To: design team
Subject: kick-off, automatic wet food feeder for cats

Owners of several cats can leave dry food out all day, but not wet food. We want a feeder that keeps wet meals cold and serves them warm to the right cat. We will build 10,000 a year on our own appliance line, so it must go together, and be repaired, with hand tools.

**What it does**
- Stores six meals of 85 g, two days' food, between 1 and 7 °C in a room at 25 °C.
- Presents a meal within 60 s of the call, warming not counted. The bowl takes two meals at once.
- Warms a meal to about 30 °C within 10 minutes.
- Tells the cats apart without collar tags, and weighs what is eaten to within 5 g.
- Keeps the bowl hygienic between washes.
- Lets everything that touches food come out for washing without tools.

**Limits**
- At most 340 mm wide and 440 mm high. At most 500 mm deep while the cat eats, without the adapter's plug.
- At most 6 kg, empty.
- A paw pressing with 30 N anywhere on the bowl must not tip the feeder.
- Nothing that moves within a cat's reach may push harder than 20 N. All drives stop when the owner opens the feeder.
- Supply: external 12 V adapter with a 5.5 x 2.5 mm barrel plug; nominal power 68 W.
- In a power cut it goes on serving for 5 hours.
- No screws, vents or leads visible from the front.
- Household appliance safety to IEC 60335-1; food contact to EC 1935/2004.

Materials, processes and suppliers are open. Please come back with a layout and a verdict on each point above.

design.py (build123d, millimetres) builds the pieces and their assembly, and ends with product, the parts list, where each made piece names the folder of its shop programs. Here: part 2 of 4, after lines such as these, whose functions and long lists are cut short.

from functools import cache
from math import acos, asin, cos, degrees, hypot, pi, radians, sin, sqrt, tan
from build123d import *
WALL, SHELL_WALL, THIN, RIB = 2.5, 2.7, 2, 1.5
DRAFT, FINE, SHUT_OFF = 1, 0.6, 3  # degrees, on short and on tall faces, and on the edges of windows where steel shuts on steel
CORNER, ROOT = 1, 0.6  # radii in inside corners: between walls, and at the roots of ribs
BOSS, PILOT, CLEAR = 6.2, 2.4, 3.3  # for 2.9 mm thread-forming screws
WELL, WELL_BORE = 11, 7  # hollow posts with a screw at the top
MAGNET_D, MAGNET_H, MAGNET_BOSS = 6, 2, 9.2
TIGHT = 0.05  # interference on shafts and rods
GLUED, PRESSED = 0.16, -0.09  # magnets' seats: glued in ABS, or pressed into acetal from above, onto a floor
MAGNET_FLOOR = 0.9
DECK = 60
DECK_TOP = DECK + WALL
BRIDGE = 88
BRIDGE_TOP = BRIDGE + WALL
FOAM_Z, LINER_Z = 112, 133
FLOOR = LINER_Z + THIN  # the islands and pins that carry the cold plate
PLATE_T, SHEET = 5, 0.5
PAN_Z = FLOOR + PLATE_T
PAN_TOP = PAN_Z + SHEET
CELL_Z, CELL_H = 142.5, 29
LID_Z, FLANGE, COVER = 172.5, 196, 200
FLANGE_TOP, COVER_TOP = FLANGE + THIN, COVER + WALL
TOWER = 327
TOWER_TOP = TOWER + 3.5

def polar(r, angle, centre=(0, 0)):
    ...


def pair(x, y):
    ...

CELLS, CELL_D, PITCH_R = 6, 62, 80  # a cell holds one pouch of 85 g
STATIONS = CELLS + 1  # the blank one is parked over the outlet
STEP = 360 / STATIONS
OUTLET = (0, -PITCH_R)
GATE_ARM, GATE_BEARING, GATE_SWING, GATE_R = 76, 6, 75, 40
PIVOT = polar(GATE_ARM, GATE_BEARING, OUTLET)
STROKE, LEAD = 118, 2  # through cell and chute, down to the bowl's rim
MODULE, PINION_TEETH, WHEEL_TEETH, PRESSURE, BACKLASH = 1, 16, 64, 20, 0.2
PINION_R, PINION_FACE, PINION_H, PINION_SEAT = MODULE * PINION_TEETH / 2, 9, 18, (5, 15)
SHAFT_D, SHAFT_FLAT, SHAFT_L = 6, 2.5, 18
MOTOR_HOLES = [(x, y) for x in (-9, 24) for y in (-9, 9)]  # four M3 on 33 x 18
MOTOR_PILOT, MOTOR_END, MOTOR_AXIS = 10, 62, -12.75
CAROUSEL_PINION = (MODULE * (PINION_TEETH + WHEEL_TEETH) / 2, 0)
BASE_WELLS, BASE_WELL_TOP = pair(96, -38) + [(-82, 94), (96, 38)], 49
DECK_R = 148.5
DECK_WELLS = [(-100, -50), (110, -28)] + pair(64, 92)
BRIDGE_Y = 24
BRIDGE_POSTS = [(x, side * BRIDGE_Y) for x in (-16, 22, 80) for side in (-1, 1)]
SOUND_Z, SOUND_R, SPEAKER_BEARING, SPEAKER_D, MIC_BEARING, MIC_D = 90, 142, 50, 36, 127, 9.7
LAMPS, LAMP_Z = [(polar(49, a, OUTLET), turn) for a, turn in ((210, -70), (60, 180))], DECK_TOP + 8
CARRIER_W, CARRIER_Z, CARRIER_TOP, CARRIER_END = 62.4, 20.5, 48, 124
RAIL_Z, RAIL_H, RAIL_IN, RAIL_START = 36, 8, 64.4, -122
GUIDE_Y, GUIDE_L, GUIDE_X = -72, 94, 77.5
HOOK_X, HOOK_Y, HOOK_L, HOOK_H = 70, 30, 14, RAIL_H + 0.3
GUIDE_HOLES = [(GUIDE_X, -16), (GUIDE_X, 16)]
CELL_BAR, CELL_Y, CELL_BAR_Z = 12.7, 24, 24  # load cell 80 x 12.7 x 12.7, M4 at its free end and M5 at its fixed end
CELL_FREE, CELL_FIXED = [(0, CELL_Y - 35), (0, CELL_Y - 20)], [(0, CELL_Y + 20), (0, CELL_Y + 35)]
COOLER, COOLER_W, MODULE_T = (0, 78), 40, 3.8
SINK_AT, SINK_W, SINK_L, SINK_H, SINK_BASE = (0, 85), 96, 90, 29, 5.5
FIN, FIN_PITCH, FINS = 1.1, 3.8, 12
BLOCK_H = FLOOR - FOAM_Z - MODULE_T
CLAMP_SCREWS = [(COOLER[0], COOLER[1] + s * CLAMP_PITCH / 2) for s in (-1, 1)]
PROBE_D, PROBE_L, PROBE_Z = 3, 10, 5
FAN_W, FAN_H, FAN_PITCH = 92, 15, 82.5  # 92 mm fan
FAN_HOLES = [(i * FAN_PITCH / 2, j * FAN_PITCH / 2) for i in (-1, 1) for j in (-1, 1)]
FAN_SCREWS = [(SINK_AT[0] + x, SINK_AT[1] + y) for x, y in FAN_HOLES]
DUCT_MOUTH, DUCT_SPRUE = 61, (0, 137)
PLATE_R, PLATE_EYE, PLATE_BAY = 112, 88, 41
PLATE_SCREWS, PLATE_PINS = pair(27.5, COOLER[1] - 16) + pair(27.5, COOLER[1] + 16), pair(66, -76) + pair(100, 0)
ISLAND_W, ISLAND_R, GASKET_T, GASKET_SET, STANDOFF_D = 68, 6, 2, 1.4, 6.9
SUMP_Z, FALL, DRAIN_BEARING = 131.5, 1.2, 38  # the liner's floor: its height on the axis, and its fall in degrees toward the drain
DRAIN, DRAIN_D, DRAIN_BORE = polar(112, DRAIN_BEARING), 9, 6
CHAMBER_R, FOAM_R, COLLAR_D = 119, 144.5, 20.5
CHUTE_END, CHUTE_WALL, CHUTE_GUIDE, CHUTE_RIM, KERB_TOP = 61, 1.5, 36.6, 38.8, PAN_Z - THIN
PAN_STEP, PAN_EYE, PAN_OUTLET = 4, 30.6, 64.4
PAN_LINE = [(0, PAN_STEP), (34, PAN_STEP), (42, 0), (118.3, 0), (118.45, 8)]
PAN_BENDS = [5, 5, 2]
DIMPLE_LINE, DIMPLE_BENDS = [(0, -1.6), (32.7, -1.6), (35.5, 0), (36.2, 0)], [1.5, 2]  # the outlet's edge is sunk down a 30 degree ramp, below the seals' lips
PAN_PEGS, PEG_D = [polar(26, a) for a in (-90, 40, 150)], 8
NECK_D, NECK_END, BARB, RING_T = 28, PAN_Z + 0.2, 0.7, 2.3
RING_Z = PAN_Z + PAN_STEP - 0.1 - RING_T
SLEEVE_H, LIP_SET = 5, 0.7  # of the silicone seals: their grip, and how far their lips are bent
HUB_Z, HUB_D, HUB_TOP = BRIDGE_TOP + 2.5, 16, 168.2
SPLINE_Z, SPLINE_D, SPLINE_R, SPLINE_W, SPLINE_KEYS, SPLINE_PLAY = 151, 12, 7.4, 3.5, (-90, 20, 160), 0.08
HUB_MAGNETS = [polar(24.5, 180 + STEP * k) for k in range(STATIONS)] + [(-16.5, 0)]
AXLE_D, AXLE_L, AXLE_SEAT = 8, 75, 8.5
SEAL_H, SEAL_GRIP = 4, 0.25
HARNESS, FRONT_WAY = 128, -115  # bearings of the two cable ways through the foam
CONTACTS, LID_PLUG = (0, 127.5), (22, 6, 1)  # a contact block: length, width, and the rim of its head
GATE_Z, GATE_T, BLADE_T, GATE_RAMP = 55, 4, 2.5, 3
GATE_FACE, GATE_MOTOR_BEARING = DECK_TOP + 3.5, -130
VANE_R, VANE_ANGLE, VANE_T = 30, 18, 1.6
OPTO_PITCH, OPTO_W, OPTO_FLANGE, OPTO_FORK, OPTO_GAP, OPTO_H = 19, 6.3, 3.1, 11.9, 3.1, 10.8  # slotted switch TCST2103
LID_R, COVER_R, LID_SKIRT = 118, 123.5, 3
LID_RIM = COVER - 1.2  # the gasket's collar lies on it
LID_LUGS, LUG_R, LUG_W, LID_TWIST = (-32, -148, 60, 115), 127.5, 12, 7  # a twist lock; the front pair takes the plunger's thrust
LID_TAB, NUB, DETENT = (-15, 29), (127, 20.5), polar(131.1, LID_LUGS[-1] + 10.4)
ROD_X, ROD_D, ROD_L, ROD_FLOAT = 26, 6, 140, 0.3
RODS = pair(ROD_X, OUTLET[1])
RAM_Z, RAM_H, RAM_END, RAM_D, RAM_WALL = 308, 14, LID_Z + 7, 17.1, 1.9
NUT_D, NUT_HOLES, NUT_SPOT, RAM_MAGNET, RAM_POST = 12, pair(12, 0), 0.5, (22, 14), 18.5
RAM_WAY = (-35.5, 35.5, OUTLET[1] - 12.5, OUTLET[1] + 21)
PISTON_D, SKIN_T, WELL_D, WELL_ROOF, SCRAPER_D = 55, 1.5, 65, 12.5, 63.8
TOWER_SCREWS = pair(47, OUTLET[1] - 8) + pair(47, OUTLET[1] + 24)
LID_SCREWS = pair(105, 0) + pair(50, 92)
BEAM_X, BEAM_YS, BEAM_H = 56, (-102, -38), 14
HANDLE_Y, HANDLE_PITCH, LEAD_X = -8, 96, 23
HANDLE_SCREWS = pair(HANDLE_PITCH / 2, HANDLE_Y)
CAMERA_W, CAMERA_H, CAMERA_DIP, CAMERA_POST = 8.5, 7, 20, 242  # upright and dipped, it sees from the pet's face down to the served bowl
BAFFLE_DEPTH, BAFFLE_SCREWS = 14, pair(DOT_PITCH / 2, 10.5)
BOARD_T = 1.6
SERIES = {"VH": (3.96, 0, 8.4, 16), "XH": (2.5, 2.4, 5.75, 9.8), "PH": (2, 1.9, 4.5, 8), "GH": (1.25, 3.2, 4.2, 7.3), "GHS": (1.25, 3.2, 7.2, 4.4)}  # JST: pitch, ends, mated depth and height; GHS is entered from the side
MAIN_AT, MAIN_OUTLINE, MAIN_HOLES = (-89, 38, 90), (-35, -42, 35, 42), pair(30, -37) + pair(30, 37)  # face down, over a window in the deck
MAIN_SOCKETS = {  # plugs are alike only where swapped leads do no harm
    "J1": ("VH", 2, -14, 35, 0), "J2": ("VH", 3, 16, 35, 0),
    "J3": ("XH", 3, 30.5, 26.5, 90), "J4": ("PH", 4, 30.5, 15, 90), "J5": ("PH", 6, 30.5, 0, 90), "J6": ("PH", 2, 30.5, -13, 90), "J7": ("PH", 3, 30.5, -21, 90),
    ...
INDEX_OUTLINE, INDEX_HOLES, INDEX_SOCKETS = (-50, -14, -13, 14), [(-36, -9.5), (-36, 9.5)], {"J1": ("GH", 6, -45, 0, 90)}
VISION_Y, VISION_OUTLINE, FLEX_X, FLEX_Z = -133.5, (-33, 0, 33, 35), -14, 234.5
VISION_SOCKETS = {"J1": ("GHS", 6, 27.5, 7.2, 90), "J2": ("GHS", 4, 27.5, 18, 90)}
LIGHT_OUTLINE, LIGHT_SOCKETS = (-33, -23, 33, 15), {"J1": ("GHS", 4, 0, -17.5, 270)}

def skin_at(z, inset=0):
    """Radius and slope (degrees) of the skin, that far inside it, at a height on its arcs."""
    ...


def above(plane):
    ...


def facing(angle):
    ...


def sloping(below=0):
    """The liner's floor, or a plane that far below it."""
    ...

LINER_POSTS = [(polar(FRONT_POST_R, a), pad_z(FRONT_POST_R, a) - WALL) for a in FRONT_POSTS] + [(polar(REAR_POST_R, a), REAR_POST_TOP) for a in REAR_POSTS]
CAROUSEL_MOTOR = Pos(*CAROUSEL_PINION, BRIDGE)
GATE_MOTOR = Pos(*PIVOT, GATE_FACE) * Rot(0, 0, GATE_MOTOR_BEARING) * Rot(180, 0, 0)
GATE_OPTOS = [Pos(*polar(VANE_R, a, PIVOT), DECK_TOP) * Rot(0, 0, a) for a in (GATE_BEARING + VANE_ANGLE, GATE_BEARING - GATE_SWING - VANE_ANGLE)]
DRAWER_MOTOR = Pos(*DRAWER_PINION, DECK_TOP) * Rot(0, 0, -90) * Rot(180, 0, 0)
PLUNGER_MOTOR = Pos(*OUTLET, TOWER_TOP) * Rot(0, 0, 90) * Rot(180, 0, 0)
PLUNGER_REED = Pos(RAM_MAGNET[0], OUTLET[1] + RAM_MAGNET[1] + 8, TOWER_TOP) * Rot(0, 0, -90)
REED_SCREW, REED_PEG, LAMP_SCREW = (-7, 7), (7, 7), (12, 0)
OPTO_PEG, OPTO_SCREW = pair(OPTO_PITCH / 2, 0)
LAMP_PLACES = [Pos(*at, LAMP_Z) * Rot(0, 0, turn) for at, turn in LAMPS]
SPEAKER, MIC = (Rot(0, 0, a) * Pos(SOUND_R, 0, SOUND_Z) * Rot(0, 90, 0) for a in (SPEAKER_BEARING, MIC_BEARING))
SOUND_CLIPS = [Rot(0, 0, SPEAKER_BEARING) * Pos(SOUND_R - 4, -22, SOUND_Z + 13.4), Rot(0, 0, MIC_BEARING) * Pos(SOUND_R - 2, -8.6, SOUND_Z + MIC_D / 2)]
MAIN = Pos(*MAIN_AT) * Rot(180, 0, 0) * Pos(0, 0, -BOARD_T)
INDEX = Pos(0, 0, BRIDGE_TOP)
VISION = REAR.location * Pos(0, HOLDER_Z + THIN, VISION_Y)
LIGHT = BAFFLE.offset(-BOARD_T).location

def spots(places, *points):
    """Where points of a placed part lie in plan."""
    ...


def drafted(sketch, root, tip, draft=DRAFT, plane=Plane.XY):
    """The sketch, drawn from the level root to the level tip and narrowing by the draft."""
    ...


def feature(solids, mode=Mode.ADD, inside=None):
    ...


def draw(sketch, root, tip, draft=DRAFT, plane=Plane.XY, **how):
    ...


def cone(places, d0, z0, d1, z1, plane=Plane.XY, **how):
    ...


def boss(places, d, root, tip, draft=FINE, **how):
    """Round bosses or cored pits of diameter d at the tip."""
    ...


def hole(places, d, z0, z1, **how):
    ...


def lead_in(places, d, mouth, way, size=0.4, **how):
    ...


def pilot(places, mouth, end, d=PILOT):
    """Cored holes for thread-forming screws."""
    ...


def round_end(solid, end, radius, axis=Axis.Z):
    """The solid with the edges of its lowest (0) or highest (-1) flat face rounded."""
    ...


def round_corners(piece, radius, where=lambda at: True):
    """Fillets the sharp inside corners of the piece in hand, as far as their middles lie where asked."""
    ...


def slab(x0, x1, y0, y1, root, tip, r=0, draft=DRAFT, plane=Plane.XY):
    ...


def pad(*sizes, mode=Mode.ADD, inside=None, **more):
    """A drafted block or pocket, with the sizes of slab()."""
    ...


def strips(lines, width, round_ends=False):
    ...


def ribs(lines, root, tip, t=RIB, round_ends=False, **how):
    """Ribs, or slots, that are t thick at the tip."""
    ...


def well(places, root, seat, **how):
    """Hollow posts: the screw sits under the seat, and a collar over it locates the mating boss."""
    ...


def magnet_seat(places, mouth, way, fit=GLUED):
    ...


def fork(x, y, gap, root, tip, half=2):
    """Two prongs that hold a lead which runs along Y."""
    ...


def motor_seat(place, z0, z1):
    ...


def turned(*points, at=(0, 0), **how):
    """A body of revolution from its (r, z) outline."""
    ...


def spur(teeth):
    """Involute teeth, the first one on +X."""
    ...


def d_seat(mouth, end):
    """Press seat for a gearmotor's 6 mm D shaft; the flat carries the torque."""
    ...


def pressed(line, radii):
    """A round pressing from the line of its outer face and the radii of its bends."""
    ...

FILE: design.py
def hook_rooms(more=0):
    """The room under each hook of a guide, which is open through the plate."""
    return [slab(CARRIER_W - 2, HOOK_X + 0.4 + more, y - HOOK_L / 2 - 1 - more, y + HOOK_L / 2 + 1 + more, -WALL, HOOK_H + more, draft=SHUT_OFF) for y in (-HOOK_Y, HOOK_Y)]


def make_guide():
    """Slide plate with two hooks over the carrier's rail; the same piece serves left and right, and the left one keeps the pinion on its shaft."""
    inner, outer, half = CARRIER_W + 0.2, GUIDE_X + 4.5, GUIDE_L / 2
    with BuildPart() as guide:
        with BuildSketch() as plate:
            Polygon((inner, -half), (HOOK_X + 1, -half), (outer, 12 - half), (outer, half - 12), (HOOK_X + 1, half), (inner, half), align=None)
            fillet(plate.vertices(), 2)
        extrude(amount=-WALL)
        for y in (-HOOK_Y, HOOK_Y):
            pad(RAIL_IN - 0.6, HOOK_X + 2.8, y - HOOK_L / 2 - 0.1, y + HOOK_L / 2 + 0.1, 0, HOOK_H + WALL, draft=FINE)
            ribs([((HOOK_X + 1, y + k), (HOOK_X + 8, y + k)) for k in (-4, 4)], 0, HOOK_H - 1)
        add(hook_rooms(), mode=Mode.SUBTRACT)
        hole(GUIDE_HOLES, CLEAR, -WALL, 0)
    return guide.part


# Chassis and drives

def make_chassis():
    with BuildPart() as chassis:
        boss([(0, 0)], 2 * DECK_R, DECK, DECK_TOP + 5)
        boss([(0, 0)], 2 * (DECK_R - THIN), DECK_TOP + 5, DECK_TOP, mode=Mode.SUBTRACT)
        round_corners(chassis, CORNER)
        # Collar that steadies the chute
        boss([OUTLET], 2 * CHUTE_GUIDE + 3, DECK_TOP, DECK_TOP + 8)
        ribs([((-52, -62), (-52, 128)), ((52, 46), (52, 128))], DECK, DECK - 4.5)
        ribs([((-16, y), (145, y)) for y in (-BRIDGE_Y, BRIDGE_Y)] + [((-16, -46), (-16, BRIDGE_Y))], DECK_TOP, DECK_TOP + 5)
        # Posts for the liner, the bridge, the base and the main board
        ribs([((x, y - 10.5), (x, y + 10.5)) for x, y in DECK_WELLS], DECK_TOP, FOAM_Z)
        well(DECK_WELLS, DECK_TOP, FOAM_Z)
        boss(BRIDGE_POSTS, BOSS, DECK_TOP, BRIDGE)
        boss(BASE_WELLS, BOSS, DECK, BASE_WELL_TOP)
        posts = spots([MAIN], *MAIN_HOLES)
        boss(posts, BOSS, DECK_TOP, MAIN_AT[2])
        round_corners(chassis, ROOT, lambda at: at.Z < FOAM_Z - 5)
        pilot(BRIDGE_POSTS, BRIDGE, BRIDGE - 12)
        boss(BRIDGE_POSTS, 3.6, DECK, BRIDGE - 14, mode=Mode.SUBTRACT)
        pilot(BASE_WELLS, BASE_WELL_TOP, DECK + 0.5)
        pilot(posts, MAIN_AT[2], MAIN_AT[2] - 9)
        boss(posts, 3.6, DECK, MAIN_AT[2] - 11, mode=Mode.SUBTRACT)
        # Window through which all plugs are reached from below
        for x, y in ((34, 31.5), (23, 42)):
            pad(MAIN_AT[0] - x, MAIN_AT[0] + x, MAIN_AT[1] - y, MAIN_AT[1] + y, DECK_TOP, DECK, 3, mode=Mode.SUBTRACT)
        # Seat of the gate's gearmotor, with sunk screws; its two switches, whose pegs run on below the deck as its stops
        feet, pegs, screws = spots([GATE_MOTOR], *MOTOR_HOLES), spots(GATE_OPTOS, OPTO_PEG), spots(GATE_OPTOS, OPTO_SCREW)
        boss(feet, WELL - 1, DECK_TOP, GATE_FACE)
        boss(feet, WELL_BORE, DECK, GATE_FACE - WALL, mode=Mode.SUBTRACT)
        boss([PIVOT], MOTOR_PILOT + 3, DECK_TOP, GATE_FACE)
        boss([PIVOT], MOTOR_PILOT + 0.2, GATE_FACE, DECK, mode=Mode.SUBTRACT)
        hole(feet, 3.4, GATE_FACE - WALL, GATE_FACE)
        boss(pegs, 3.1, DECK_TOP, DECK_TOP + 2.5)
        boss(pegs, 5, DECK, GATE_Z)
        boss(screws, BOSS, DECK, GATE_Z)
        pilot(screws, DECK_TOP, GATE_Z)
        for place in GATE_OPTOS:
            box(-OPTO_FORK / 2 - 0.15, OPTO_FORK / 2 + 0.15, -OPTO_W / 2 - 0.15, OPTO_W / 2 + 0.15, -WALL, 0, plane=Plane(place), mode=Mode.SUBTRACT)
        # Fan, drawer motor and the two UV-C lamps
        boss(FAN_SCREWS, 7.5, DECK, DECK - 5.5)
        pilot(FAN_SCREWS, DECK_TOP, DECK - 5.5, 2.9)
        hole([SINK_AT], FAN_W - 4, DECK, DECK_TOP)
        motor_seat(DRAWER_MOTOR, DECK, DECK_TOP)
        boss(spots(LAMP_PLACES, LAMP_SCREW), BOSS, DECK_TOP, LAMP_Z)
        pilot(spots(LAMP_PLACES, LAMP_SCREW), LAMP_Z, DECK + 1.5)
        hole(spots(LAMP_PLACES, (0, 0)), 10.2, DECK, DECK_TOP)
        # Two grooved posts for the speaker, and a saddle for the microphone
        outward, rim = facing(SPEAKER_BEARING), SPEAKER_D / 2
        for side in (-1, 1):
            pad(SOUND_R - 4.9, SOUND_R + 1.9, side * (rim - 2), side * (rim + 2), DECK_TOP, SOUND_Z + 10, draft=FINE, plane=outward)
            pad(SOUND_R - 3.2, SOUND_R + 0.2, side * (rim - 4), side * (rim + 0.3), SOUND_Z + 10, SOUND_Z - rim, draft=FINE, plane=outward, mode=Mode.SUBTRACT)
        ribs([(polar(SOUND_R - 5, SPEAKER_BEARING), polar(SOUND_R + 2, SPEAKER_BEARING))], DECK_TOP, SOUND_Z - rim)
        pad(SOUND_R - 1.5, SOUND_R + 1.5, -7, 7, DECK_TOP, SOUND_Z, draft=FINE, plane=facing(MIC_BEARING))
        # A rib under the microphone, whose ends stand up before and behind it, and the posts of the two clips
        ribs([(polar(SOUND_R - 4.5, MIC_BEARING), polar(SOUND_R + 5, MIC_BEARING))], DECK_TOP, SOUND_Z - 2.5)
        for place in SOUND_CLIPS:
            post, seat = spots([place], (0, 0)), place.position.Z
            boss(post, BOSS, DECK_TOP, seat)
            pilot(post, seat, seat - 9)
            boss(post, 3.6, DECK, seat - 11, mode=Mode.SUBTRACT)
        hole([(0, 0)], MIC_D + 0.1, -2.2, 3.2, plane=Plane(MIC))
        # Ways for the chute and the drain hose, and room for the vestige of the duct's sprue
        boss([OUTLET], 2 * CHUTE_GUIDE - 1.1, DECK_TOP + 8, DECK, mode=Mode.SUBTRACT)
        lead_in([OUTLET], 2 * CHUTE_GUIDE - 0.6, DECK_TOP + 8, -1, 0.8)
        hole([DRAIN], DRAIN_D + 4, DECK, DECK_TOP)
        hole([DUCT_SPRUE], 8, DECK, DECK_TOP)
    return chassis.part


def make_sound_clip():
    """Keeps the speaker or the microphone down in its seat; the same piece serves both."""
    with BuildPart() as clip:
        pad(-3.5, 5, -3.5, 9.9, 0, WALL, 1)
        hole([(0, 0)], CLEAR, 0, WALL)
    return clip.part


def make_bridge():
    """Plate that carries the carousel's axle and its gearmotor."""
    with BuildPart() as bridge:
        with BuildSketch() as plate:
            Polygon((-51, -17), (-30, -17), (-24, -30), (86, -30), (86, 30), (-24, 30), (-30, 17), (-51, 17), align=None)
            fillet(plate.vertices(), 4)
        draw(plate.sketch, BRIDGE, BRIDGE_TOP, 0)
        ribs([((36, y), (74, y)) for y in (-BRIDGE_Y, BRIDGE_Y)], BRIDGE_TOP, BRIDGE_TOP + 3)
        boss([(0, 0)], 12, BRIDGE_TOP, BRIDGE_TOP + 10.5)
        hole([(0, 0)], AXLE_D - TIGHT, BRIDGE_TOP, BRIDGE_TOP + AXLE_SEAT)
        boss([(0, 0)], AXLE_D - TIGHT, BRIDGE_TOP + 10.5, BRIDGE_TOP + AXLE_SEAT, draft=8, mode=Mode.SUBTRACT)
        boss([(0, 0)], AXLE_D / 2, BRIDGE_TOP, BRIDGE, mode=Mode.SUBTRACT)
        # Collar that keeps the pinion from sinking on its shaft
        boss([CAROUSEL_PINION], MOTOR_PILOT + 3.2, BRIDGE_TOP, HUB_Z + 0.1)
        boss([CAROUSEL_PINION], MOTOR_PILOT + 0.2, HUB_Z + 0.1, BRIDGE_TOP, mode=Mode.SUBTRACT)
        motor_seat(CAROUSEL_MOTOR, BRIDGE, BRIDGE_TOP)
        hole(BRIDGE_POSTS, CLEAR, BRIDGE, BRIDGE_TOP)
        boss(INDEX_HOLES, BOSS, BRIDGE, BRIDGE - 6)
        pilot(INDEX_HOLES, BRIDGE_TOP, BRIDGE - 6)
    return bridge.part


def make_pinion():
    with BuildPart() as pinion:
        draw(spur(PINION_TEETH), 0, PINION_FACE, FINE)
        boss([(0, 0)], 11, PINION_FACE, PINION_H)
        d_seat(*PINION_SEAT)
        boss([(0, 0)], SHAFT_D + 0.3, 0, PINION_SEAT[0], mode=Mode.SUBTRACT)
        boss([(0, 0)], SHAFT_D + 0.3, PINION_H, PINION_SEAT[1], mode=Mode.SUBTRACT)
        for mouth, way in zip(PINION_SEAT, (1, -1)):
            lead_in([(0, 0)], SHAFT_D - 0.5, mouth, way)
    return pinion.part


def spline(play=0):
    """Three keys at uneven angles: the tray goes on in one way only."""
    with BuildSketch(mode=Mode.PRIVATE) as outline:
        Circle(SPLINE_D / 2 + play)
        add(strips([((0, 0), polar(SPLINE_R + play, a)) for a in SPLINE_KEYS], SPLINE_W + 2 * play))
    return outline.sketch


def make_hub():
    """The carousel's wheel, with the closed tube that runs on the axle and the spline that drives the tray."""
    top, shoulder, seal = (z - HUB_Z for z in (HUB_TOP, SPLINE_Z, LINER_Z - SEAL_H / 2))
    taper, end = tan(radians(FINE)), top - THIN
    with BuildPart() as hub:
        draw(spur(WHEEL_TEETH), 1, 9, 0)
        boss([(0, 0)], 56.4, 9, 3.2, mode=Mode.SUBTRACT)
        boss([(0, 0)], 20, 1, 0)
        cone([(0, 0)], HUB_D + 2 * (seal - 2) * taper, 2, HUB_D - 2 * (shoulder - seal) * taper, shoulder)
        draw(spline(), shoulder, top, FINE)
        turned((5, top), (9, top), (9, top - 4), mode=Mode.SUBTRACT)
        ribs([(polar(7, STEP * k), polar(29, STEP * k)) for k in range(STATIONS)], 3, 7.5)
        ribs([(polar(7, STEP * k), polar(11.5, STEP * k)) for k in (0, 2, 5)], 3, seal - SEAL_H / 2 - 0.6)
        boss(HUB_MAGNETS, MAGNET_BOSS, 3, 1 + MAGNET_FLOOR + MAGNET_H)
        magnet_seat(HUB_MAGNETS, 1 + MAGNET_FLOOR + MAGNET_H, -1, PRESSED)
        turned((0, 0), (6.6, 0), (6.27, 0.4), (6.17, 9), (5.2, 10), (4.3, end - 8), (4.16, end - 7.5), (4.09, end), (0, end), mode=Mode.SUBTRACT)
    return hub.part


def duct_outline(more):
    """Round the sink, and flared toward the slots."""
    half, mouth, front = SINK_W / 2 + more, DUCT_MOUTH + more, SINK_AT[1] - FAN_W / 2 - more
    right = [(half, front), (half, 112), (mouth, 132), (mouth, 170)]
    with BuildSketch(mode=Mode.PRIVATE) as outline:
        Polygon(*right, *[(-x, y) for x, y in right[::-1]], align=None)
        fillet(outline.vertices().group_by(Axis.Y)[0], more + 0.3)
    return outline.sketch


def duct_reach(more=0):
    """The duct's mouth follows the chassis's wall, and leans out toward it."""
    r, high = DECK_R - THIN - 0.5 - more, FOAM_Z - DECK_TOP
    return Solid.make_cone(r - high * tan(radians(SHUT_OFF)), r, high)


def duct_rooms(more=0):
    """The duct's inside, and the notch for the fan's lead."""
    half, high = SINK_W / 2 + 1.7 + more, FOAM_Z - DECK_TOP
    return [round_end(drafted(duct_outline(1.7 + more), high, THIN - more, FINE)[0], 0, CORNER + more), slab(-half - 5, -half + 4, COOLER[1] - 27 - more, COOLER[1] - 18 + more, high, 10 - more, draft=SHUT_OFF)]


def make_duct():
    """Leads the fan's air through the sink to the rear slots."""
    high = FOAM_Z - DECK_TOP
    with BuildPart() as duct:
        feature([round_end(drafted(duct_outline(3.3), high, 0, FINE)[0], 0, CORNER + RIB)], inside=duct_reach())
        add(duct_rooms(), mode=Mode.SUBTRACT)
        hole([SINK_AT], FAN_W - 4, 0, THIN)
        hole(FAN_SCREWS, 4, 0, THIN)
    return duct.part


# Chamber

def contact_hole(z0, z1, fit):
    draw(Pos(*CONTACTS) * strips([pair((LID_PLUG[0] + fit) / 2, 0)], LID_PLUG[1] + fit), z0, z1, 0, mode=Mode.SUBTRACT)


def lid_hook_rooms(more=0):
    """The room under each hook of the liner, which is open through its flange."""
    return [slab(COVER_R + 0.3 - more, LUG_R + 0.5 + more, -LUG_W / 2 - more, LUG_W / 2 + more, FLANGE, COVER_TOP + 0.1 + more, draft=FINE, plane=facing(a)) for a in LID_LUGS]


def cooler_pad(width, root, tip, r=0, draft=FINE):
    return slab(COOLER[0] - width / 2, COOLER[0] + width / 2, COOLER[1] - width / 2, COOLER[1] + width / 2, root, tip, r, draft)


def lead_notch(more=0):
    """The open side of the skirt round the cooling module, for the leads at its two corners."""
    half = COOLER_W / 2 + 0.5 + more
    return slab(-half - 4, -half + 2, COOLER[1] - half, COOLER[1] + half, FOAM_Z, FOAM_Z + 12 + more, draft=SHUT_OFF)


def kerb_hollow(more=0):
    """Under the shelf that joins the chute's kerb to the liner's wall."""
    low = SUMP_Z - 8
    return slab(-20 - more, 20 + more, -CHAMBER_R - 2, OUTLET[1], low, KERB_TOP - THIN + more, draft=FINE) & Solid.make_cone(CHAMBER_R + 0.2 + more, CHAMBER_R + more, KERB_TOP - low, Plane.XY.offset(low))


def make_liner():
    """Its floor falls to the drain, and every other opening stands on a kerb."""
    low = SUMP_Z - 8
    lean, outer, in_floor = (FLANGE_TOP - low) * tan(radians(FINE)), CHAMBER_R + THIN, above(sloping(1))
    with BuildPart() as liner:
        turned((0, low), (outer, low), (outer + lean, FLANGE), (FOAM_R, FLANGE), (FOAM_R, FLANGE_TOP), (0, FLANGE_TOP))
        split(bisect_by=sloping(THIN), keep=Keep.TOP)
        fillet(liner.faces().sort_by(Axis.Z)[0].edges(), 2.5)
        cone([(0, 0)], 2 * CHAMBER_R, low, 2 * (CHAMBER_R + lean), FLANGE_TOP, inside=above(sloping()), mode=Mode.SUBTRACT)
        # Collar with the shaft seal, pegs that hold the pan against the drag, and pins under the cold plate
        boss([(0, 0)], HUB_D + 12, LINER_Z - SEAL_H, FLOOR)
        boss([(0, 0)], COLLAR_D, FLOOR, SPLINE_Z - 2)
        boss([(0, 0)], HUB_D + 0.5, SPLINE_Z - 2, LINER_Z, mode=Mode.SUBTRACT)
        hole([(0, 0)], HUB_D + 8 - SEAL_GRIP, LINER_Z - SEAL_H, LINER_Z)
        lead_in([(0, 0)], HUB_D + 8 - SEAL_GRIP, LINER_Z - SEAL_H, 1)
        seat = PAN_TOP + PAN_STEP
        boss(PAN_PEGS, PEG_D, low, seat + 0.5, inside=in_floor)
        cone(PAN_PEGS, PEG_D, seat + 0.5, PEG_D - 2, seat + 2)
        boss(PAN_PEGS, PEG_D - 4, low, seat, mode=Mode.SUBTRACT)
        boss(PLATE_PINS, 4, low, FLOOR, inside=in_floor)
        # Kerb that the chute hangs on, and the drain
        boss([OUTLET], 2 * CHUTE_RIM, low, KERB_TOP, inside=in_floor)
        pad(-22, 22, -CHAMBER_R - 1, -CHAMBER_R + 10, low, KERB_TOP, draft=FINE, inside=in_floor & Solid.make_cylinder(CHAMBER_R + 1, FLANGE))
        boss([OUTLET], 2 * CHUTE_GUIDE + 0.4, low, KERB_TOP, mode=Mode.SUBTRACT)
        add(kerb_hollow(), mode=Mode.SUBTRACT)
        boss([DRAIN], DRAIN_D, SUMP_Z - 3.5, SUMP_Z - 16)
        boss([DRAIN], DRAIN_BORE, SUMP_Z, SUMP_Z - 16, mode=Mode.SUBTRACT)
        # Island round the cold block's window; stand-offs set the squeeze of its gasket
        island = FLOOR - GASKET_SET
        feature([cooler_pad(ISLAND_W + 0.2, low, island, ISLAND_R)], inside=in_floor)
        add(cooler_pad(ISLAND_W - 4, low, island - THIN, ISLAND_R - THIN), mode=Mode.SUBTRACT)
        add(cooler_pad(COOLER_W + 4.8, island - THIN, FOAM_Z + 1, 2))
        add([cooler_pad(COOLER_W + 0.8, island, FOAM_Z + 1), lead_notch()], mode=Mode.SUBTRACT)
        boss(CLAMP_SCREWS + PLATE_SCREWS, STANDOFF_D, island, FLOOR)
        hole(CLAMP_SCREWS, 4.5, island - THIN, FLOOR)
        hole(PLATE_SCREWS, 3.4, island - THIN, FLOOR)
        # Bosses down to the chassis, posts up to the shell
        feature([s - in_floor for s in (Pos(*at, FOAM_Z) * Solid.make_cone(BOSS / 2, BOSS / 2 + 0.25, FLOOR - FOAM_Z) for at in DECK_WELLS)])
        pilot(DECK_WELLS, FOAM_Z, FOAM_Z + 14)
        for at, top in LINER_POSTS:
            boss([at], WELL - 0.6, FLANGE_TOP, top)
            boss([at], WELL_BORE, FLANGE, top - WALL, mode=Mode.SUBTRACT)
            hole([at], CLEAR, top - WALL, top)
        # Hooks and detent pin of the lid's twist lock
        for a in LID_LUGS:
            pad(COVER_R + 0.8, LUG_R + 3, -LUG_W / 2 - WALL, LUG_W / 2 - 0.3, FLANGE_TOP, COVER_TOP + WALL, draft=FINE, plane=facing(a))
            for k in (-LUG_W / 2 - RIB, LUG_W / 2 - 2 * RIB):
                pad(LUG_R + 2, LUG_R + 10, k, k + RIB, FLANGE_TOP, COVER_TOP, draft=FINE, plane=facing(a))
        add(lid_hook_rooms(), mode=Mode.SUBTRACT)
        boss([DETENT], 4, FLANGE_TOP, COVER_TOP)
        # The lid's contacts between two keys, and notches for the cables
        contact_hole(FLANGE, FLANGE_TOP, -0.08)
        ribs([((x, CONTACTS[1] - 5), (x, CONTACTS[1] + 3)) for x in (-33.5, LID_TAB[1] + 1.5)], FLANGE_TOP, COVER_TOP + 1.5, THIN)
        ribs([(polar(139, a), polar(150, a)) for a in (HARNESS, FRONT_WAY)], FLANGE_TOP, FLANGE, 10, True, mode=Mode.SUBTRACT)
    return liner.part


def make_block_gasket():
    """Closed-cell sponge between the liner's island and the cold plate; it hugs the cold block."""
    with BuildPart() as gasket:
        add(cooler_pad(ISLAND_W, 0, GASKET_T, ISLAND_R, 0))
        add(cooler_pad(COOLER_W, 0, GASKET_T, 0, 0), mode=Mode.SUBTRACT)
        hole(CLAMP_SCREWS + PLATE_SCREWS, STANDOFF_D + 0.1, 0, GASKET_T)
    return gasket.part


def lead_room(more=0):
    """Hollow under the floor foam, for the sink's sensors and the cooling leads."""
    return slab(-72 - more, -15, COOLER[1] - 21.5 - more, COOLER[1] + 21.5 + more, FOAM_Z, FOAM_Z + 11.5 + more, 3, SHUT_OFF)


def make_floor_foam():
    """Expanded polystyrene."""
    cut = dict(root=LINER_Z, tip=FOAM_Z, mode=Mode.SUBTRACT)
    with BuildPart() as foam:
        boss([(0, 0)], 2 * (FOAM_R - 1.6), FOAM_Z, LINER_Z, DRAFT)
        boss([(0, 0)], 2 * (CHAMBER_R + THIN + 0.3), LINER_Z, FOAM_Z, inside=above(sloping(THIN + 0.2)), mode=Mode.SUBTRACT)
        for places, d in (([(0, 0)], 29), ([OUTLET], 2 * CHUTE_GUIDE + 1), (DECK_WELLS, 12), ([DRAIN], DRAIN_D + 4)):
            boss(places, d, draft=DRAFT, **cut)
        add(cooler_pad(COOLER_W + 6, LINER_Z, FOAM_Z, 2, DRAFT), mode=Mode.SUBTRACT)
        ribs([CLAMP_SCREWS], t=6, round_ends=True, **cut)
        ribs([(polar(136, a), polar(150, a)) for a in (HARNESS, FRONT_WAY)], t=14, round_ends=True, **cut)
        add(lead_room(), mode=Mode.SUBTRACT)
    return foam.part

def make_wall_foam():
    """Expanded polystyrene."""
    high, inner = FLANGE - LINER_Z, CHAMBER_R + THIN + 0.3
    with BuildPart() as foam:
        turned((inner, 0), (FOAM_R - 1.6, 0), (FOAM_R - 2.7, high), (inner + 1.1, high))
        ribs([(polar(138, a), polar(152, a)) for a in (HARNESS, FRONT_WAY)], high, 0, 12, True, mode=Mode.SUBTRACT)
        pad(-90, CONTACTS[0] + 14, 100, 160, high, high - 16.5, 3, mode=Mode.SUBTRACT)
    return foam.part


def cold_plate_outline():
    """A horseshoe under all six cells; only the outlet's bay is cut away."""
    with BuildSketch(mode=Mode.PRIVATE) as outline:
        Circle(PLATE_R)
        Circle(PLATE_EYE / 2, mode=Mode.SUBTRACT)
        with Locations(OUTLET):
            Circle(PLATE_BAY, mode=Mode.SUBTRACT)
        fillet([v for v in outline.vertices() if abs(hypot(v.X - OUTLET[0], v.Y - OUTLET[1]) - PLATE_BAY) < 0.01 and v.Y != OUTLET[1]], 4)
    return outline.sketch


def make_cold_plate():
    with BuildPart() as plate:
        extrude(cold_plate_outline(), amount=PLATE_T)
        hole(CLAMP_SCREWS, 4, 0, PLATE_T)
        hole(PLATE_SCREWS, 3, 0, PLATE_T)
    return plate.part


def make_cold_block():
    with BuildPart() as block:
        Box(COOLER_W, COOLER_W, BLOCK_H, align=(Align.CENTER, Align.CENTER, Align.MIN))
        floor = PROBE_L + 1 - COOLER_W / 2
        hole([(0, PROBE_Z)], PROBE_D + 0.1, -COOLER_W / 2, floor, plane=Plane.YZ)
        cone([(0, PROBE_Z)], PROBE_D + 0.1, floor, 0, floor + 0.9, plane=Plane.YZ, mode=Mode.SUBTRACT)
    return block.part


def sink_section():
    """Corners of the profile: a base with tapered fins, and a wide channel in the middle for the clamp screws."""
    right = []
    for k in range(FINS):
        x = SINK_W / 2 - FIN / 2 - k * FIN_PITCH
        right += [(x + FIN / 2, -SINK_BASE), (x + FIN / 2 - 0.1, -SINK_H), (x - FIN / 2 + 0.1, -SINK_H), (x - FIN / 2, -SINK_BASE)]
    right = [(SINK_W / 2, 0)] + right
    return right + [(-x, z) for x, z in right[::-1]]


def make_sink():
    with BuildPart() as sink:
        with BuildSketch(Plane.XZ):
            Polygon(*sink_section()[::-1], align=None)
        extrude(amount=SINK_L / 2, both=True)
        hole([(0, y - SINK_AT[1]) for _, y in CLAMP_SCREWS], 4.5, -SINK_BASE, 0)
    return sink.part


def pan_pressing(line=PAN_LINE, bends=PAN_BENDS):
    """The pan as it is drawn, with a dimple where the outlet is pierced."""
    with BuildPart(mode=Mode.PRIVATE) as pressing:
        add(pressed(line, bends))
        hole([OUTLET], 2 * DIMPLE_LINE[-1][0] - 0.2, -1, 1)
        add(Pos(*OUTLET) * pressed(DIMPLE_LINE, DIMPLE_BENDS))
    return pressing.part


def make_pan():
    with BuildPart() as pan:
        add(pan_pressing())
        hole([OUTLET], PAN_OUTLET, -3, 1)
        hole([(0, 0)], PAN_EYE, 0, 8)
        hole(PAN_PEGS, PEG_D + 0.2, 0, 8)
    return pan.part


def make_chute():
    """Its bore widens downward, and the scraper wipes all of it; four ribs centre it in the liner and in the deck."""
    r, top, low = CELL_D / 2, PAN_Z - 0.1 - KERB_TOP, CHUTE_END - KERB_TOP
    lean = -low * tan(radians(FINE))
    end = r + lean + CHUTE_WALL
    with BuildPart() as chute:
        turned((0, top), (CHUTE_RIM, top), (CHUTE_RIM, 0), (end + lean + 1.2, 0), (end + lean, -2), (end, low), (0, low))
        ribs([(polar(CHUTE_GUIDE, a), polar(CHUTE_GUIDE, a + 180)) for a in (45, 135)], 0, low + SLEEVE_H, 1)
        turned((0, top), (r + 5.2, top), (r, top - 3), (r + lean, low), (0, low), mode=Mode.SUBTRACT)
    return chute.part


def make_gate():
    """Shuts the foot of the chute. The blade's rim is a ramp that lifts the seal's lip; the tail carries the vane; the hub reaches down to the guide, which keeps it on its shaft."""
    under, end, foot = GATE_T - BLADE_T, GATE_FACE - SHAFT_L - GATE_Z, RAIL_Z + 0.5 - GATE_Z
    with BuildPart() as gate:
        turned((0, under), (GATE_R, under), (GATE_R, under + 0.9), (GATE_R - GATE_RAMP, GATE_T), (0, GATE_T), at=(-GATE_ARM, 0))
        with BuildSketch(mode=Mode.PRIVATE) as arm:
            Polygon((0, -11), (0, 11), (-GATE_ARM, 24), (-GATE_ARM, -24), align=None)
            Circle(11)
        with BuildSketch(mode=Mode.PRIVATE) as tail:
            with BuildLine():
                CenterArc((0, 0), VANE_R, -VANE_ANGLE, 2 * VANE_ANGLE)
            trace(line_width=VANE_T)
            add(strips([((0, 0), (VANE_R, 0))], 6))
        for outline in (arm.sketch, tail.sketch):
            draw(outline, 0, GATE_T, 0)
        boss([(0, 0)], 11.5, 0, foot)
        d_seat(GATE_T - THIN, end)
        boss([(0, 0)], SHAFT_D + 0.3, GATE_T, GATE_T - THIN, mode=Mode.SUBTRACT)
        lead_in([(0, 0)], SHAFT_D - 0.5, GATE_T - THIN, -1)
        boss([(0, 0)], SHAFT_D + 0.6, foot, end - THIN, mode=Mode.SUBTRACT)
    return gate.part


def make_gate_seal():
    """Silicone ring that is stretched onto the chute's foot; the shut gate bends its lip up."""
    r, tip = CELL_D / 2 + 1, GATE_Z + GATE_T - LIP_SET - CHUTE_END
    grip, outer = r + 0.7, r + 2.3
    with BuildPart() as seal:
        turned((grip, SLEEVE_H), (outer, SLEEVE_H), (outer, -0.6), (r + 1.1, -0.6), (r + 3.4, tip + 0.5), (r + 3, tip), (r, -0.6), (r, 0), (grip, 0))
    return seal.part


def cell_places():
    return [polar(PITCH_R, -90 + STEP * k) for k in range(1, STATIONS)]


def barb_ways(more=0):
    """Slots from the two finger holes down to the barbs on the neck."""
    low, r = RING_Z - CELL_Z - 12 * more, NECK_D / 2 - more
    neck = Solid.make_cone(r - 0.1, r - 0.4, CELL_H - low, Plane.XY.offset(low))
    return list((slab(-5 - more, 5 + more, -26, 26, CELL_H, low, draft=SHUT_OFF) - neck).solids())


def make_carousel():
    """Six cells under one deck, which sweep their portions over the pan. Its neck passes through the pan, and its socket floats on the hub."""
    cells, deck = cell_places(), CELL_H - THIN
    neck, end, barb, mouth = NECK_D / 2, NECK_END - CELL_Z, RING_Z - CELL_Z, SPLINE_Z + 1.5 - CELL_Z
    with BuildPart() as carousel:
        boss([(0, 0)], 2 * (LID_R - 3), deck, CELL_H)
        boss(cells, CELL_D + 3.4, deck, 0)
        ribs([(a, b) for a, b in zip(cells, cells[1:] + cells[:1])] + [((0, 0), c) for c in cells], deck, SLEEVE_H, 1.3)
        turned((0, barb), (neck + BARB, barb), (neck + BARB, end + 1.1), (neck, end), (0, end), inside=slab(-3, 3, -NECK_D, NECK_D, end, barb))
        boss([(0, 0)], NECK_D, deck, end)
        boss([(0, 0)], NECK_D + 2 * BARB, deck, barb + RING_T)  # the shoulder that the ring stops on
        boss([(0, 0)], NECK_D - 3.6, end, deck, mode=Mode.SUBTRACT)
        boss([(0, 0)], 2 * SPLINE_R + 3.4, deck, mouth)
        draw(spline(SPLINE_PLAY), SPLINE_Z - CELL_Z, deck, FINE, mode=Mode.SUBTRACT)
        boss(cells, CELL_D, CELL_H, 0, mode=Mode.SUBTRACT)
        lead_in(cells, CELL_D + 1, CELL_H, -1, 2)
        hole([(0, -33), (0, 33)], 20, deck, CELL_H)  # for finger and thumb
        add(barb_ways(), mode=Mode.SUBTRACT)
    return carousel.part


def make_cell_seal():
    """Silicone ring that is stretched onto a cell's foot, and seats on it with a ledge. Its lip leans inward, so the gravy presses it shut and it scrapes the pan."""
    r, foot, ledge = CELL_D / 2, CELL_Z - PAN_TOP, SCRAPER_D / 2
    with BuildPart() as seal:
        turned((r + 1.5, foot + SLEEVE_H), (r + 2.7, foot + SLEEVE_H), (r + 3.4, foot), (r + 3.4, 1.4), (r + 0.6, -LIP_SET), (r + 0.3, 0.45 - LIP_SET), (r + 2.8, 1.65), (ledge, 1.4), (ledge, foot), (r + 1.5, foot))
    return seal.part


def make_tray_ring():
    """Open ring that snaps over the barbs of the carousel's neck, under the pan. It holds the seals down, and the filled tray is carried as one; for washing, it is spread at its gap."""
    r = NECK_D / 2 + 0.1
    with BuildPart() as clip:
        turned((r, 0), (r + 5, 0), (r + 5, RING_T), (r + 0.6, RING_T), (r, RING_T - 1))
        box(0, NECK_D, -1, 1, 0, RING_T, mode=Mode.SUBTRACT)
    return clip.part


# Inner lid and plunger

def make_lid():
    """The inner lid's pan. The piston draws back into its well, whose roof seats the rods; a skirt keeps it off the worktop."""
    high, roof, stop = COVER - LID_Z, WELL_ROOF, RAM_Z - STROKE - LID_Z
    with BuildPart() as lid:
        cone([(0, 0)], 2 * LID_R - 0.66, -LID_SKIRT, 2 * LID_R, LID_RIM - LID_Z)
        boss([(0, 0)], 2 * (LID_R - THIN), -LID_SKIRT, 0, draft=10, mode=Mode.SUBTRACT)
        boss([(0, 0)], 2 * (LID_R - THIN - 0.3), high, THIN, mode=Mode.SUBTRACT)
        boss([OUTLET], WELL_D + 3.8, THIN, roof + THIN)
        boss([OUTLET], WELL_D, 0, roof, mode=Mode.SUBTRACT)
        hole([OUTLET], RAM_D + 0.5, roof, roof + THIN)
        boss(RODS, ROD_D + 4, roof + THIN, stop)
        # The left rod's seat locates the tower; the right one is a slot, which takes up the scatter of their distance
        seat, slot = TOWER - ROD_L - LID_Z, [[(ROD_X + k, OUTLET[1]) for k in (-ROD_FLOAT, ROD_FLOAT)]]
        hole(RODS[:1], ROD_D + 0.1, seat, stop)
        lead_in(RODS[:1], ROD_D + 0.1, stop, -1)
        draw(strips(slot, ROD_D + 0.1, True), stop, seat, 0, mode=Mode.SUBTRACT)
        draw(strips(slot, ROD_D + 0.9, True), stop, stop - 0.6, 45, mode=Mode.SUBTRACT)
        boss(TOWER_SCREWS + LID_SCREWS, BOSS, THIN, high)
        pilot(TOWER_SCREWS + LID_SCREWS, high, high - 14)
    return lid.part


def make_lid_foam():
    """Expanded polystyrene."""
    high = COVER - LID_Z - THIN
    cut = dict(root=0, tip=high, mode=Mode.SUBTRACT)
    with BuildPart() as foam:
        boss([(0, 0)], 2 * (LID_R - THIN - 0.6), high, 0, DRAFT)
        ribs([(OUTLET, (0, -140))], 0, WELL_ROOF + 0.3, WELL_D + 5, True, mode=Mode.SUBTRACT)
        x0, x1, y0, y1 = RAM_WAY
        pad(x0 - 1, x1 + 1, y0 - 1, y1 + 1, r=3, **cut)
        boss(TOWER_SCREWS + LID_SCREWS, BOSS + 1, draft=DRAFT, **cut)
        boss(HANDLE_SCREWS, 9, high, high - 4, DRAFT, mode=Mode.SUBTRACT)
    return foam.part


def make_lid_cover():
    """Four lugs twist under the liner's hooks, and a sprung finger clicks past its pin. Two beams lead the plunger's thrust to the front lugs."""
    (left, right), y = LID_TAB, CONTACTS[1]
    ends, heel = [polar(LID_R + 2, a) for a in LID_LUGS[:2]], LUG_W / 2 + THIN
    with BuildPart(mode=Mode.PRIVATE) as lug:
        pad(LID_R, LUG_R, 0.3 - LUG_W / 2, heel, 0, WALL)
        chamfer(lug.edges().group_by(Axis.Z)[-1].sort_by(Axis.Y)[0], 1)
        pad(COVER_R + 0.6, LUG_R - 0.1, heel - RIB, heel - 0.1, 0, FLANGE_TOP - COVER)
    with BuildPart() as cover:
        boss([(0, 0)], 2 * COVER_R, 0, WALL)
        add([Rot(0, 0, a) * lug.part for a in LID_LUGS])
        pad(LUG_R - WALL, LUG_R, heel - 1, NUB[1] + 1, 0, WALL, plane=facing(LID_LUGS[-1]))
        boss([NUB], 3, 0, WALL, plane=facing(LID_LUGS[-1]))
        pad(left, right, 110, y + 6, 0, WALL, inside=Solid.make_cone(y + 5.5, y + 5.4, WALL))
        contact_hole(0, WALL, 0.2)
        for k in (-25, 35, 85):
            fork(LEAD_X, k, 5.6, WALL, WALL + 6)
        for k in BEAM_YS:
            ribs([(ends[0], (BEAM_X, k)), pair(BEAM_X, k), ((-BEAM_X, k), ends[1])], WALL, WALL + BEAM_H, THIN - 0.3, True)
        round_corners(cover, CORNER, lambda at: at.Y < BEAM_YS[1] + THIN and at.Z > WALL - 0.1)
        pad(*RAM_WAY, WALL, 0, 3, mode=Mode.SUBTRACT)
        hole(TOWER_SCREWS + LID_SCREWS, CLEAR, 0, WALL)
        hole(HANDLE_SCREWS, 4.5, 0, WALL)
    return cover.part


def make_lid_gasket():
    """Silicone ring that is stretched onto the inner lid, and whose collar is trapped between the lid's rim and its cover; its lip lies on the liner's flange, lightly enough to be twisted.
    It grips below the lid's rim, and is relieved all round where the vestige of the lid's gate stands."""
    r, high, grip, relief = LID_R + 1.3, COVER - FLANGE_TOP, LID_R - 0.3, LID_R + 0.5
    collar, rim = LID_R - THIN + 0.2, LID_RIM - FLANGE_TOP
    with BuildPart() as gasket:
        turned((grip, rim - 2 - SLEEVE_H), (r, rim - 2 - SLEEVE_H), (r, high - 0.8), (r + 3.3, -LIP_SET), (r + 3.6, 0.5 - LIP_SET), (r, high),
               (collar, high), (collar, rim), (relief, rim), (relief, rim - 2), (grip, rim - 2.8))
    return gasket.part


def tower_rooms(more=0):
    """The tower's inside, with its front and rear openings."""
    y = OUTLET[1]
    return [slab(-37.5 - more, 37.5 + more, y - 15.5 - more, y + 31.5 + more, COVER_TOP, TOWER + more, 5.5, FINE),
            slab(-32 - more, 32 + more, y - 25, y, COVER_TOP, TOWER + more, draft=SHUT_OFF), slab(-16 - more, 16 + more, y + 20, y + 40, COVER_TOP, TOWER - 14 + more, draft=SHUT_OFF)]


def make_tower():
    """Arch over the plunger: it holds the rods and carries the gearmotor."""
    y, stop, foot = OUTLET[1], RAM_Z + RAM_H, COVER_TOP + WALL
    with BuildPart() as tower:
        pad(-40, 40, y - 18, y + 34, COVER_TOP, TOWER_TOP, 8, FINE)
        pad(-52, 52, y - 14, y + 30, COVER_TOP, foot, 5)
        ribs([((LEAD_X + k, y + 31), (LEAD_X + k, y + 38.5)) for k in (-4.4, 4.4)], COVER_TOP, TOWER - 14, 0.9)  # channel for the leads
        add(tower_rooms(), mode=Mode.SUBTRACT)
        hole(TOWER_SCREWS, CLEAR, COVER_TOP, foot)
        motor_seat(PLUNGER_MOTOR, TOWER, TOWER_TOP)
        pad(-MOTOR_PILOT / 2 - 0.1, MOTOR_PILOT / 2 + 0.1, y - 25, y, TOWER, TOWER_TOP, draft=0, mode=Mode.SUBTRACT)
        boss(RODS, ROD_D + 4, TOWER, stop)
        hole(RODS, ROD_D - TIGHT, stop, TOWER)
        lead_in(RODS, ROD_D - TIGHT, stop, 1)
        boss(spots([PLUNGER_REED], REED_SCREW), BOSS, TOWER, TOWER - 6)
        pilot(spots([PLUNGER_REED], REED_SCREW), TOWER_TOP, TOWER - 6)
        boss(spots([PLUNGER_REED], REED_PEG), 2.9, TOWER_TOP, TOWER_TOP + 2.5)
    return tower.part


def make_ram():
    """Crosshead with two bushes, and the tube that hides the lead screw."""
    end, rods = RAM_END - RAM_Z, pair(ROD_X, 0)
    shrink = -2 * end * tan(radians(FINE))
    with BuildPart() as ram:
        ribs([pair(ROD_X - 3, 0)], 0, WALL, 22, True)
        ribs([((RAM_MAGNET[0], 0), RAM_MAGNET)], 0, WALL, 11, True)
        ribs([((2 - ROD_X, k), (ROD_X - 2 - 8 * (k > 0), k)) for k in (-9.5, 9.5)], WALL, 9)
        boss(rods, ROD_D + 4.4, WALL, RAM_H)
        for mouth, way in ((0, 1), (RAM_H, -1)):
            boss(rods, ROD_D + 0.15, mouth, RAM_H / 2, mode=Mode.SUBTRACT)
            lead_in(rods, ROD_D + 0.3, mouth, way)
        boss([RAM_MAGNET], MAGNET_BOSS, WALL, RAM_POST)
        boss([RAM_MAGNET], 5, 0, RAM_POST - 3.6, mode=Mode.SUBTRACT)
        magnet_seat([RAM_MAGNET], RAM_POST, -1, PRESSED)
        cone([(0, 0)], RAM_D, 0, RAM_D - shrink, end)
        cone([(0, 0)], RAM_D - 2 * RAM_WALL, WALL, RAM_D - 2 * RAM_WALL - shrink, end + 2.2, mode=Mode.SUBTRACT)
        boss([(0, 0)], BOSS, end + 2, end + 10)
        pilot([(0, 0)], end, end + 8.5)
        hole(NUT_HOLES, 3.4, 0, WALL)
        hole(NUT_HOLES, 6, 0, NUT_SPOT)
    return ram.part


def make_piston():
    seat, r = RAM_END - LID_Z - SKIN_T, PISTON_D / 2
    with BuildPart() as piston:
        turned((0, seat - WALL), (6.8, seat - WALL), (7, 0), (r, 0), (r - 0.1, 5), (r - 2, 5), (r - 2.1, THIN), (9.2, THIN), (9.1, seat + 4), (7.6, seat + 4), (7.3, seat), (0, seat))
        ribs([(polar(8.5, a), polar(r - 1, a)) for a in range(0, 360, 60)], THIN, 4.8)
        hole([(0, 0)], CLEAR, 0, seat)
    return piston.part


def make_scraper():
    """Silicone cap that peels off the piston for washing. One lip wipes the cell and the chute; the other shuts the ram's hole when the piston is parked."""
    r, lip, top = PISTON_D / 2 - 0.1, SCRAPER_D / 2, SKIN_T + 5
    with BuildPart() as scraper:
        turned((0, 0), (lip, 0), (lip, 0.6), (r + 1.7, 2.2), (r + 1.6, top + 1.5), (r + 1.4, WELL_ROOF + 0.5), (r + 0.7, WELL_ROOF + 0.5), (r + 0.5, top + 1.5), (r - 1.6, top + 1.5), (r - 1.6, top), (r - 0.55, top), (r - 0.55, SKIN_T), (0, SKIN_T))
    return scraper.part


# Boards

def bare_board(outline, holes=(), pins=()):
    x0, y0, x1, y1 = outline
    with BuildPart() as board:
        pad(x0, x1, y0, y1, 0, BOARD_T, 1, 0)
        for places, d in ((holes, 3.2), (pins, 1.7)):
            if places:
                hole(places, d, 0, BOARD_T)
    return board.part


def make_main_board():
    heavy = [(x + (k - (ways - 1) / 2) * SERIES[series][0], y) for series, ways, x, y, _ in MAIN_SOCKETS.values() if series == "VH" for k in range(ways)]
    return bare_board(MAIN_OUTLINE, MAIN_HOLES, heavy)


def make_index_board():
    return bare_board(INDEX_OUTLINE, INDEX_HOLES)


def make_vision_board():
    return bare_board(VISION_OUTLINE)


def make_light_board():
    return bare_board(LIGHT_OUTLINE, BAFFLE_SCREWS)


# Bought parts

def box(x0, x1, y0, y1, z0, z1, r=0, **how):
    pad(x0, x1, y0, y1, z0, z1, r, 0, **how)


def round_part(*outline):
    with BuildPart() as part:
        turned(*outline)
    return part.part


def ring(bore, d, h):
    return round_part((bore / 2, 0), (d / 2, 0), (d / 2, h), (bore / 2, h))


def dowel(d, length, lead):
    return round_part((0, 0), (d / 2 - lead, 0), (d / 2, lead), (d / 2, length - lead), (d / 2 - lead, length), (0, length))


def pan_screw(d, length, head, high, point=False):
    tip = [(0.1 * d, -length), (d / 2, 0.8 * d - length)] if point else [(0.38 * d, -length), (d / 2, 0.12 * d - length)]
    with BuildPart() as screw:
        turned((0, -length), *tip, (d / 2, 0), (head / 2, 0), (head / 2, high / 2), (0.31 * head, high), (0, high))
        for x, y in ((0.45 * d, 0.1 * d), (0.1 * d, 0.45 * d)):
            box(-x, x, -y, y, high, 0.35 * high, mode=Mode.SUBTRACT)
    return screw.part


def button_screw(d, length, head, high, key):
    with BuildPart() as screw:
        turned((0, -length), (0.38 * d, -length), (d / 2, 0.12 * d - length), (d / 2, 0), (head / 2, 0), (head / 2, 0.15 * high), (0.45 * head, 0.4 * high), (0.2 * head, high), (0, high))
        with BuildSketch(Plane.XY.offset(high)):
            RegularPolygon(key / 2, 6, major_radius=False)
        extrude(amount=-0.75 * high, mode=Mode.SUBTRACT)
    return screw.part


def make_nut(d, flats, high):
    with BuildPart() as nut:
        with BuildSketch():
            RegularPolygon(flats / 2, 6, major_radius=False)
        extrude(amount=high)
        hole([(0, 0)], d, 0, high)
    return nut.part


def make_gearmotor(shaft=SHAFT_D):
    """Worm gearmotor with a 46 x 32 box and a 370 motor; the origin is on its mounting face."""
    with BuildPart() as case:
        box(-15, 31, -16, 16, -2, -23.5, 3)
        cone(MOTOR_HOLES, 7, -2, 7, 0)
        cone([(0, 0)], MOTOR_PILOT, -2, MOTOR_PILOT, 1.5)
        cone([(0, MOTOR_AXIS)], 24.4, 31, 24.4, MOTOR_END, plane=Plane.YZ)
        hole(MOTOR_HOLES, 3, -6, 0)
        hole([(0, 0)], shaft + 0.05, -18, 1.5)
    return case.part


def make_output_shaft():
    with BuildPart() as shaft:
        cone([(0, 0)], SHAFT_D, -18, SHAFT_D, SHAFT_L)
        box(-4, 4, SHAFT_FLAT, 4, 2, SHAFT_L, mode=Mode.SUBTRACT)
    return shaft.part


def make_lead_nut():
    with BuildPart() as nut:
        draw(strips([NUT_HOLES], 7, True), 0, 6, 0)
        cone([(0, 0)], 14, 0, 14, 6)
        cone([(0, 0)], NUT_D, 6, NUT_D, 16)
        hole([(0, 0)], 8.05, 0, 16)
        hole(NUT_HOLES, 3, 0, 6)
    return nut.part


def make_fan():
    half = FAN_W / 2
    with BuildPart() as fan:
        box(-half, half, -half, half, 0, FAN_H, 4)
        hole([(0, 0)], FAN_W - 3, 0, FAN_H)
        hole(FAN_HOLES, 4.3, 0, FAN_H)
        cone([(0, 0)], 30, 1, 30, FAN_H)
        draw(strips([(polar(half, a), polar(half, a + 180)) for a in (45, 135)], 3), FAN_H - 2, FAN_H, 0)
        add([Rot(0, 0, 360 / 7 * k) * Pos(0, 0, 6.5) * Rot(28, 0, 0) * Solid.make_box(31, 18, 1, Plane((11.5, -9, -0.5))) for k in range(7)])
    return fan.part


def make_block(length, width, high):
    with BuildPart() as block:
        box(-length / 2, length / 2, -width / 2, width / 2, 0, high)
    return block.part


def make_load_cell():
    half = CELL_BAR / 2
    with BuildPart() as cell:
        box(-half, half, -40, 40, 0, CELL_BAR)
        hole([(-4, half), (4, half)], 10.5, -half, half, plane=Plane.YZ)
        for places, d in ((CELL_FREE, 4), (CELL_FIXED, 5)):
            hole([(x, y - CELL_Y) for x, y in places], d, 0, CELL_BAR)
    return cell.part


def make_reed():
    with BuildPart() as reed:
        box(-11.5, 11.5, -3, 3, 0, 6)
        box(-11.5, 11.5, 3, 11, 0, WALL)
        hole([REED_SCREW, REED_PEG], 3.1, 0, WALL)
    return reed.part


def make_opto():
    """It hangs by its flange, with the fork through the deck."""
    half, low = OPTO_W / 2, OPTO_FLANGE - OPTO_H
    with BuildPart() as opto:
        box(-OPTO_PITCH / 2 - 2.75, OPTO_PITCH / 2 + 2.75, -half, half, 0, OPTO_FLANGE, 2)
        box(-OPTO_FORK / 2, OPTO_FORK / 2, -half, half, low, 0)
        box(-OPTO_GAP / 2, OPTO_GAP / 2, -half, half, low, 0, mode=Mode.SUBTRACT)
        hole([OPTO_PEG, OPTO_SCREW], 3.3, 0, OPTO_FLANGE)
    return opto.part


def make_handle():
    feet = pair(HANDLE_PITCH / 2, 0)
    with BuildPart() as handle:
        cone(feet, 11, 0, 11, 28)
        draw(strips([feet], 11, True), 28, 36, 0)
        fillet(handle.edges().group_by(Axis.Z)[-1], 4)
        hole(feet, 4, 0, 10)
    return handle.part


def make_lamp():
    with BuildPart() as lamp:
        turned((0, DECK - LAMP_Z), (5, DECK - LAMP_Z), (5, DECK_TOP - LAMP_Z), (7.5, DECK_TOP - LAMP_Z), (7.5, 1.5), (0, 1.5))
        draw(strips([((0, 0), LAMP_SCREW)], 8, True), 0, 1.5, 0)
        hole([LAMP_SCREW], 3.2, 0, 1.5)
    return lamp.part


def make_camera():
    half = CAMERA_W / 2
    with BuildPart() as camera:
        box(-half, half, -half, half, 0, 3.4)
        cone([(0, 0)], 5.4, 3.4, 4, CAMERA_H)
    return camera.part


def make_contacts(length, width, rim, body, pins=0):
    """Four-way contact block with a head on z = 0; its sprung pins are drawn at their working height."""
    with BuildPart() as block:
        box(-length / 2, length / 2, -width / 2, width / 2, -body, 0)
        box(-length / 2 - rim, length / 2 + rim, -width / 2 - rim, width / 2 + rim, 0, 1)
        if pins:
            cone([(k * length / 4.4, 0) for k in (-1.5, -0.5, 0.5, 1.5)], width / 4, 1, width / 4, 1 + pins)
    return block.part


def make_socket(series, ways):
    """Header and its keyed plug, as one piece."""
    pitch, ends, deep, high = SERIES[series]
    half = (pitch * ways + ends) / 2
    with BuildPart() as socket:
        if series == "GHS":
            box(-half, half, -0.5, deep / 2, 0, high - 0.15)
            box(-half + 0.8, half - 0.8, -deep / 2, -0.5, 0.4, high)
        else:
            box(-half, half, -deep / 2, deep / 2, 0, 0.72 * high)
            box(-half + 0.4, half - 0.4, -deep / 2 + 0.4, deep / 2 - 1, 0.72 * high, high)
            box(-1, 1, deep / 2 - 1, deep / 2, 0.72 * high, 0.9 * high)
    return socket.part


def sockets(series, ways):
    """Places of all headers of one kind, on the main, index, vision and light boards in turn."""
    boards = ((MAIN, MAIN_SOCKETS), (INDEX, INDEX_SOCKETS), (VISION, VISION_SOCKETS), (LIGHT, LIGHT_SOCKETS))
    return [board * Pos(x, y, BOARD_T) * Rot(0, 0, a) for board, table in boards for s, n, x, y, a in table.values() if (s, n) == (series, ways)]


def lead(d, colour, *corners, then=None, aside=0):
    """A cable along straight runs with round bends, that far aside of them. then: (corner, body) from which on it lies on another body."""
    points = [Vector(c) for c in corners]
    runs = [b - a for a, b in zip(points, points[1:])]
    wish = [0] + [4.5 * max(d, 1.5) * tan(radians(a.get_angle(b)) / 2) for a, b in zip(runs, runs[1:])] + [0]
    share = [min(1, (run.length - 0.6) / (a + b or 1)) for run, a, b in zip(runs, wish, wish[1:])]
    bends = [w * min(a, b) for w, a, b in zip(wish, [1] + share, share + [1])]
    through, side = [], next(v for v in (Vector(1, 0, 0).cross(runs[0]), Vector(0, 1, 0).cross(runs[0])) if v.length > 0.5).normalized() * aside
    for k, run in enumerate(runs):
        way = run.normalized()
        if bends[k] > 0.01:
            side = side.rotate(Axis((0, 0, 0), runs[k - 1].cross(run)), runs[k - 1].get_angle(run))
        for corner, at in ((k, points[k] + way * bends[k]), (k + 1, points[k + 1] - way * bends[k + 1])):
            through.append([then[1] if then and corner >= then[0] else "frame", [round(v, 2) for v in at + side], [round(v, 3) for v in way]])
    return {"d": d, "finish": colour + " rubber", "through": through}


def twin(d, colour, *corners, **more):
    """Both leads of a part, side by side; the one that returns is black."""
    return [lead(d, c, *corners, aside=k * d / 2, **more) for c, k in ((colour, 1), ("black", -1))]


def drops(plug, z, aside=0):
    """From the end of one of the main board's plugs straight down to the level z."""
    series, _, x, y, angle = MAIN_SOCKETS[plug]
    end = (MAIN * Pos(x, y, BOARD_T + SERIES[series][3]) * Rot(0, 0, angle) * Pos(aside, 0)).position
    return tuple(end), (end.X, end.Y, z)


def arrives(place, end, way, length):
    """The last run of a cable: it meets a placed part at the point end, from the side way."""
    return tuple((place * Pos(Vector(end) + Vector(way) * length)).position), tuple((place * Pos(end)).position)


def along_skin(angle, z):
    return *polar(skin_at(z, WALL + 7)[0], angle), z


def down(places, z):
    """Screws whose heads lie on top of the level z."""
    return [Pos(*p, z) for p in places]


def up(places, z):
    return [Pos(*p, z) * Rot(180, 0, 0) for p in places]


if __name__ == "__main__":
    short, long = pan_screw(2.9, 9.5, 5.5, 2.4, True), pan_screw(2.9, 13, 5.5, 2.4, True)
    fan_screw, clamp_screw = pan_screw(3.5, 25, 6.6, 2.9, True), pan_screw(4, 35, 8, 3.1)
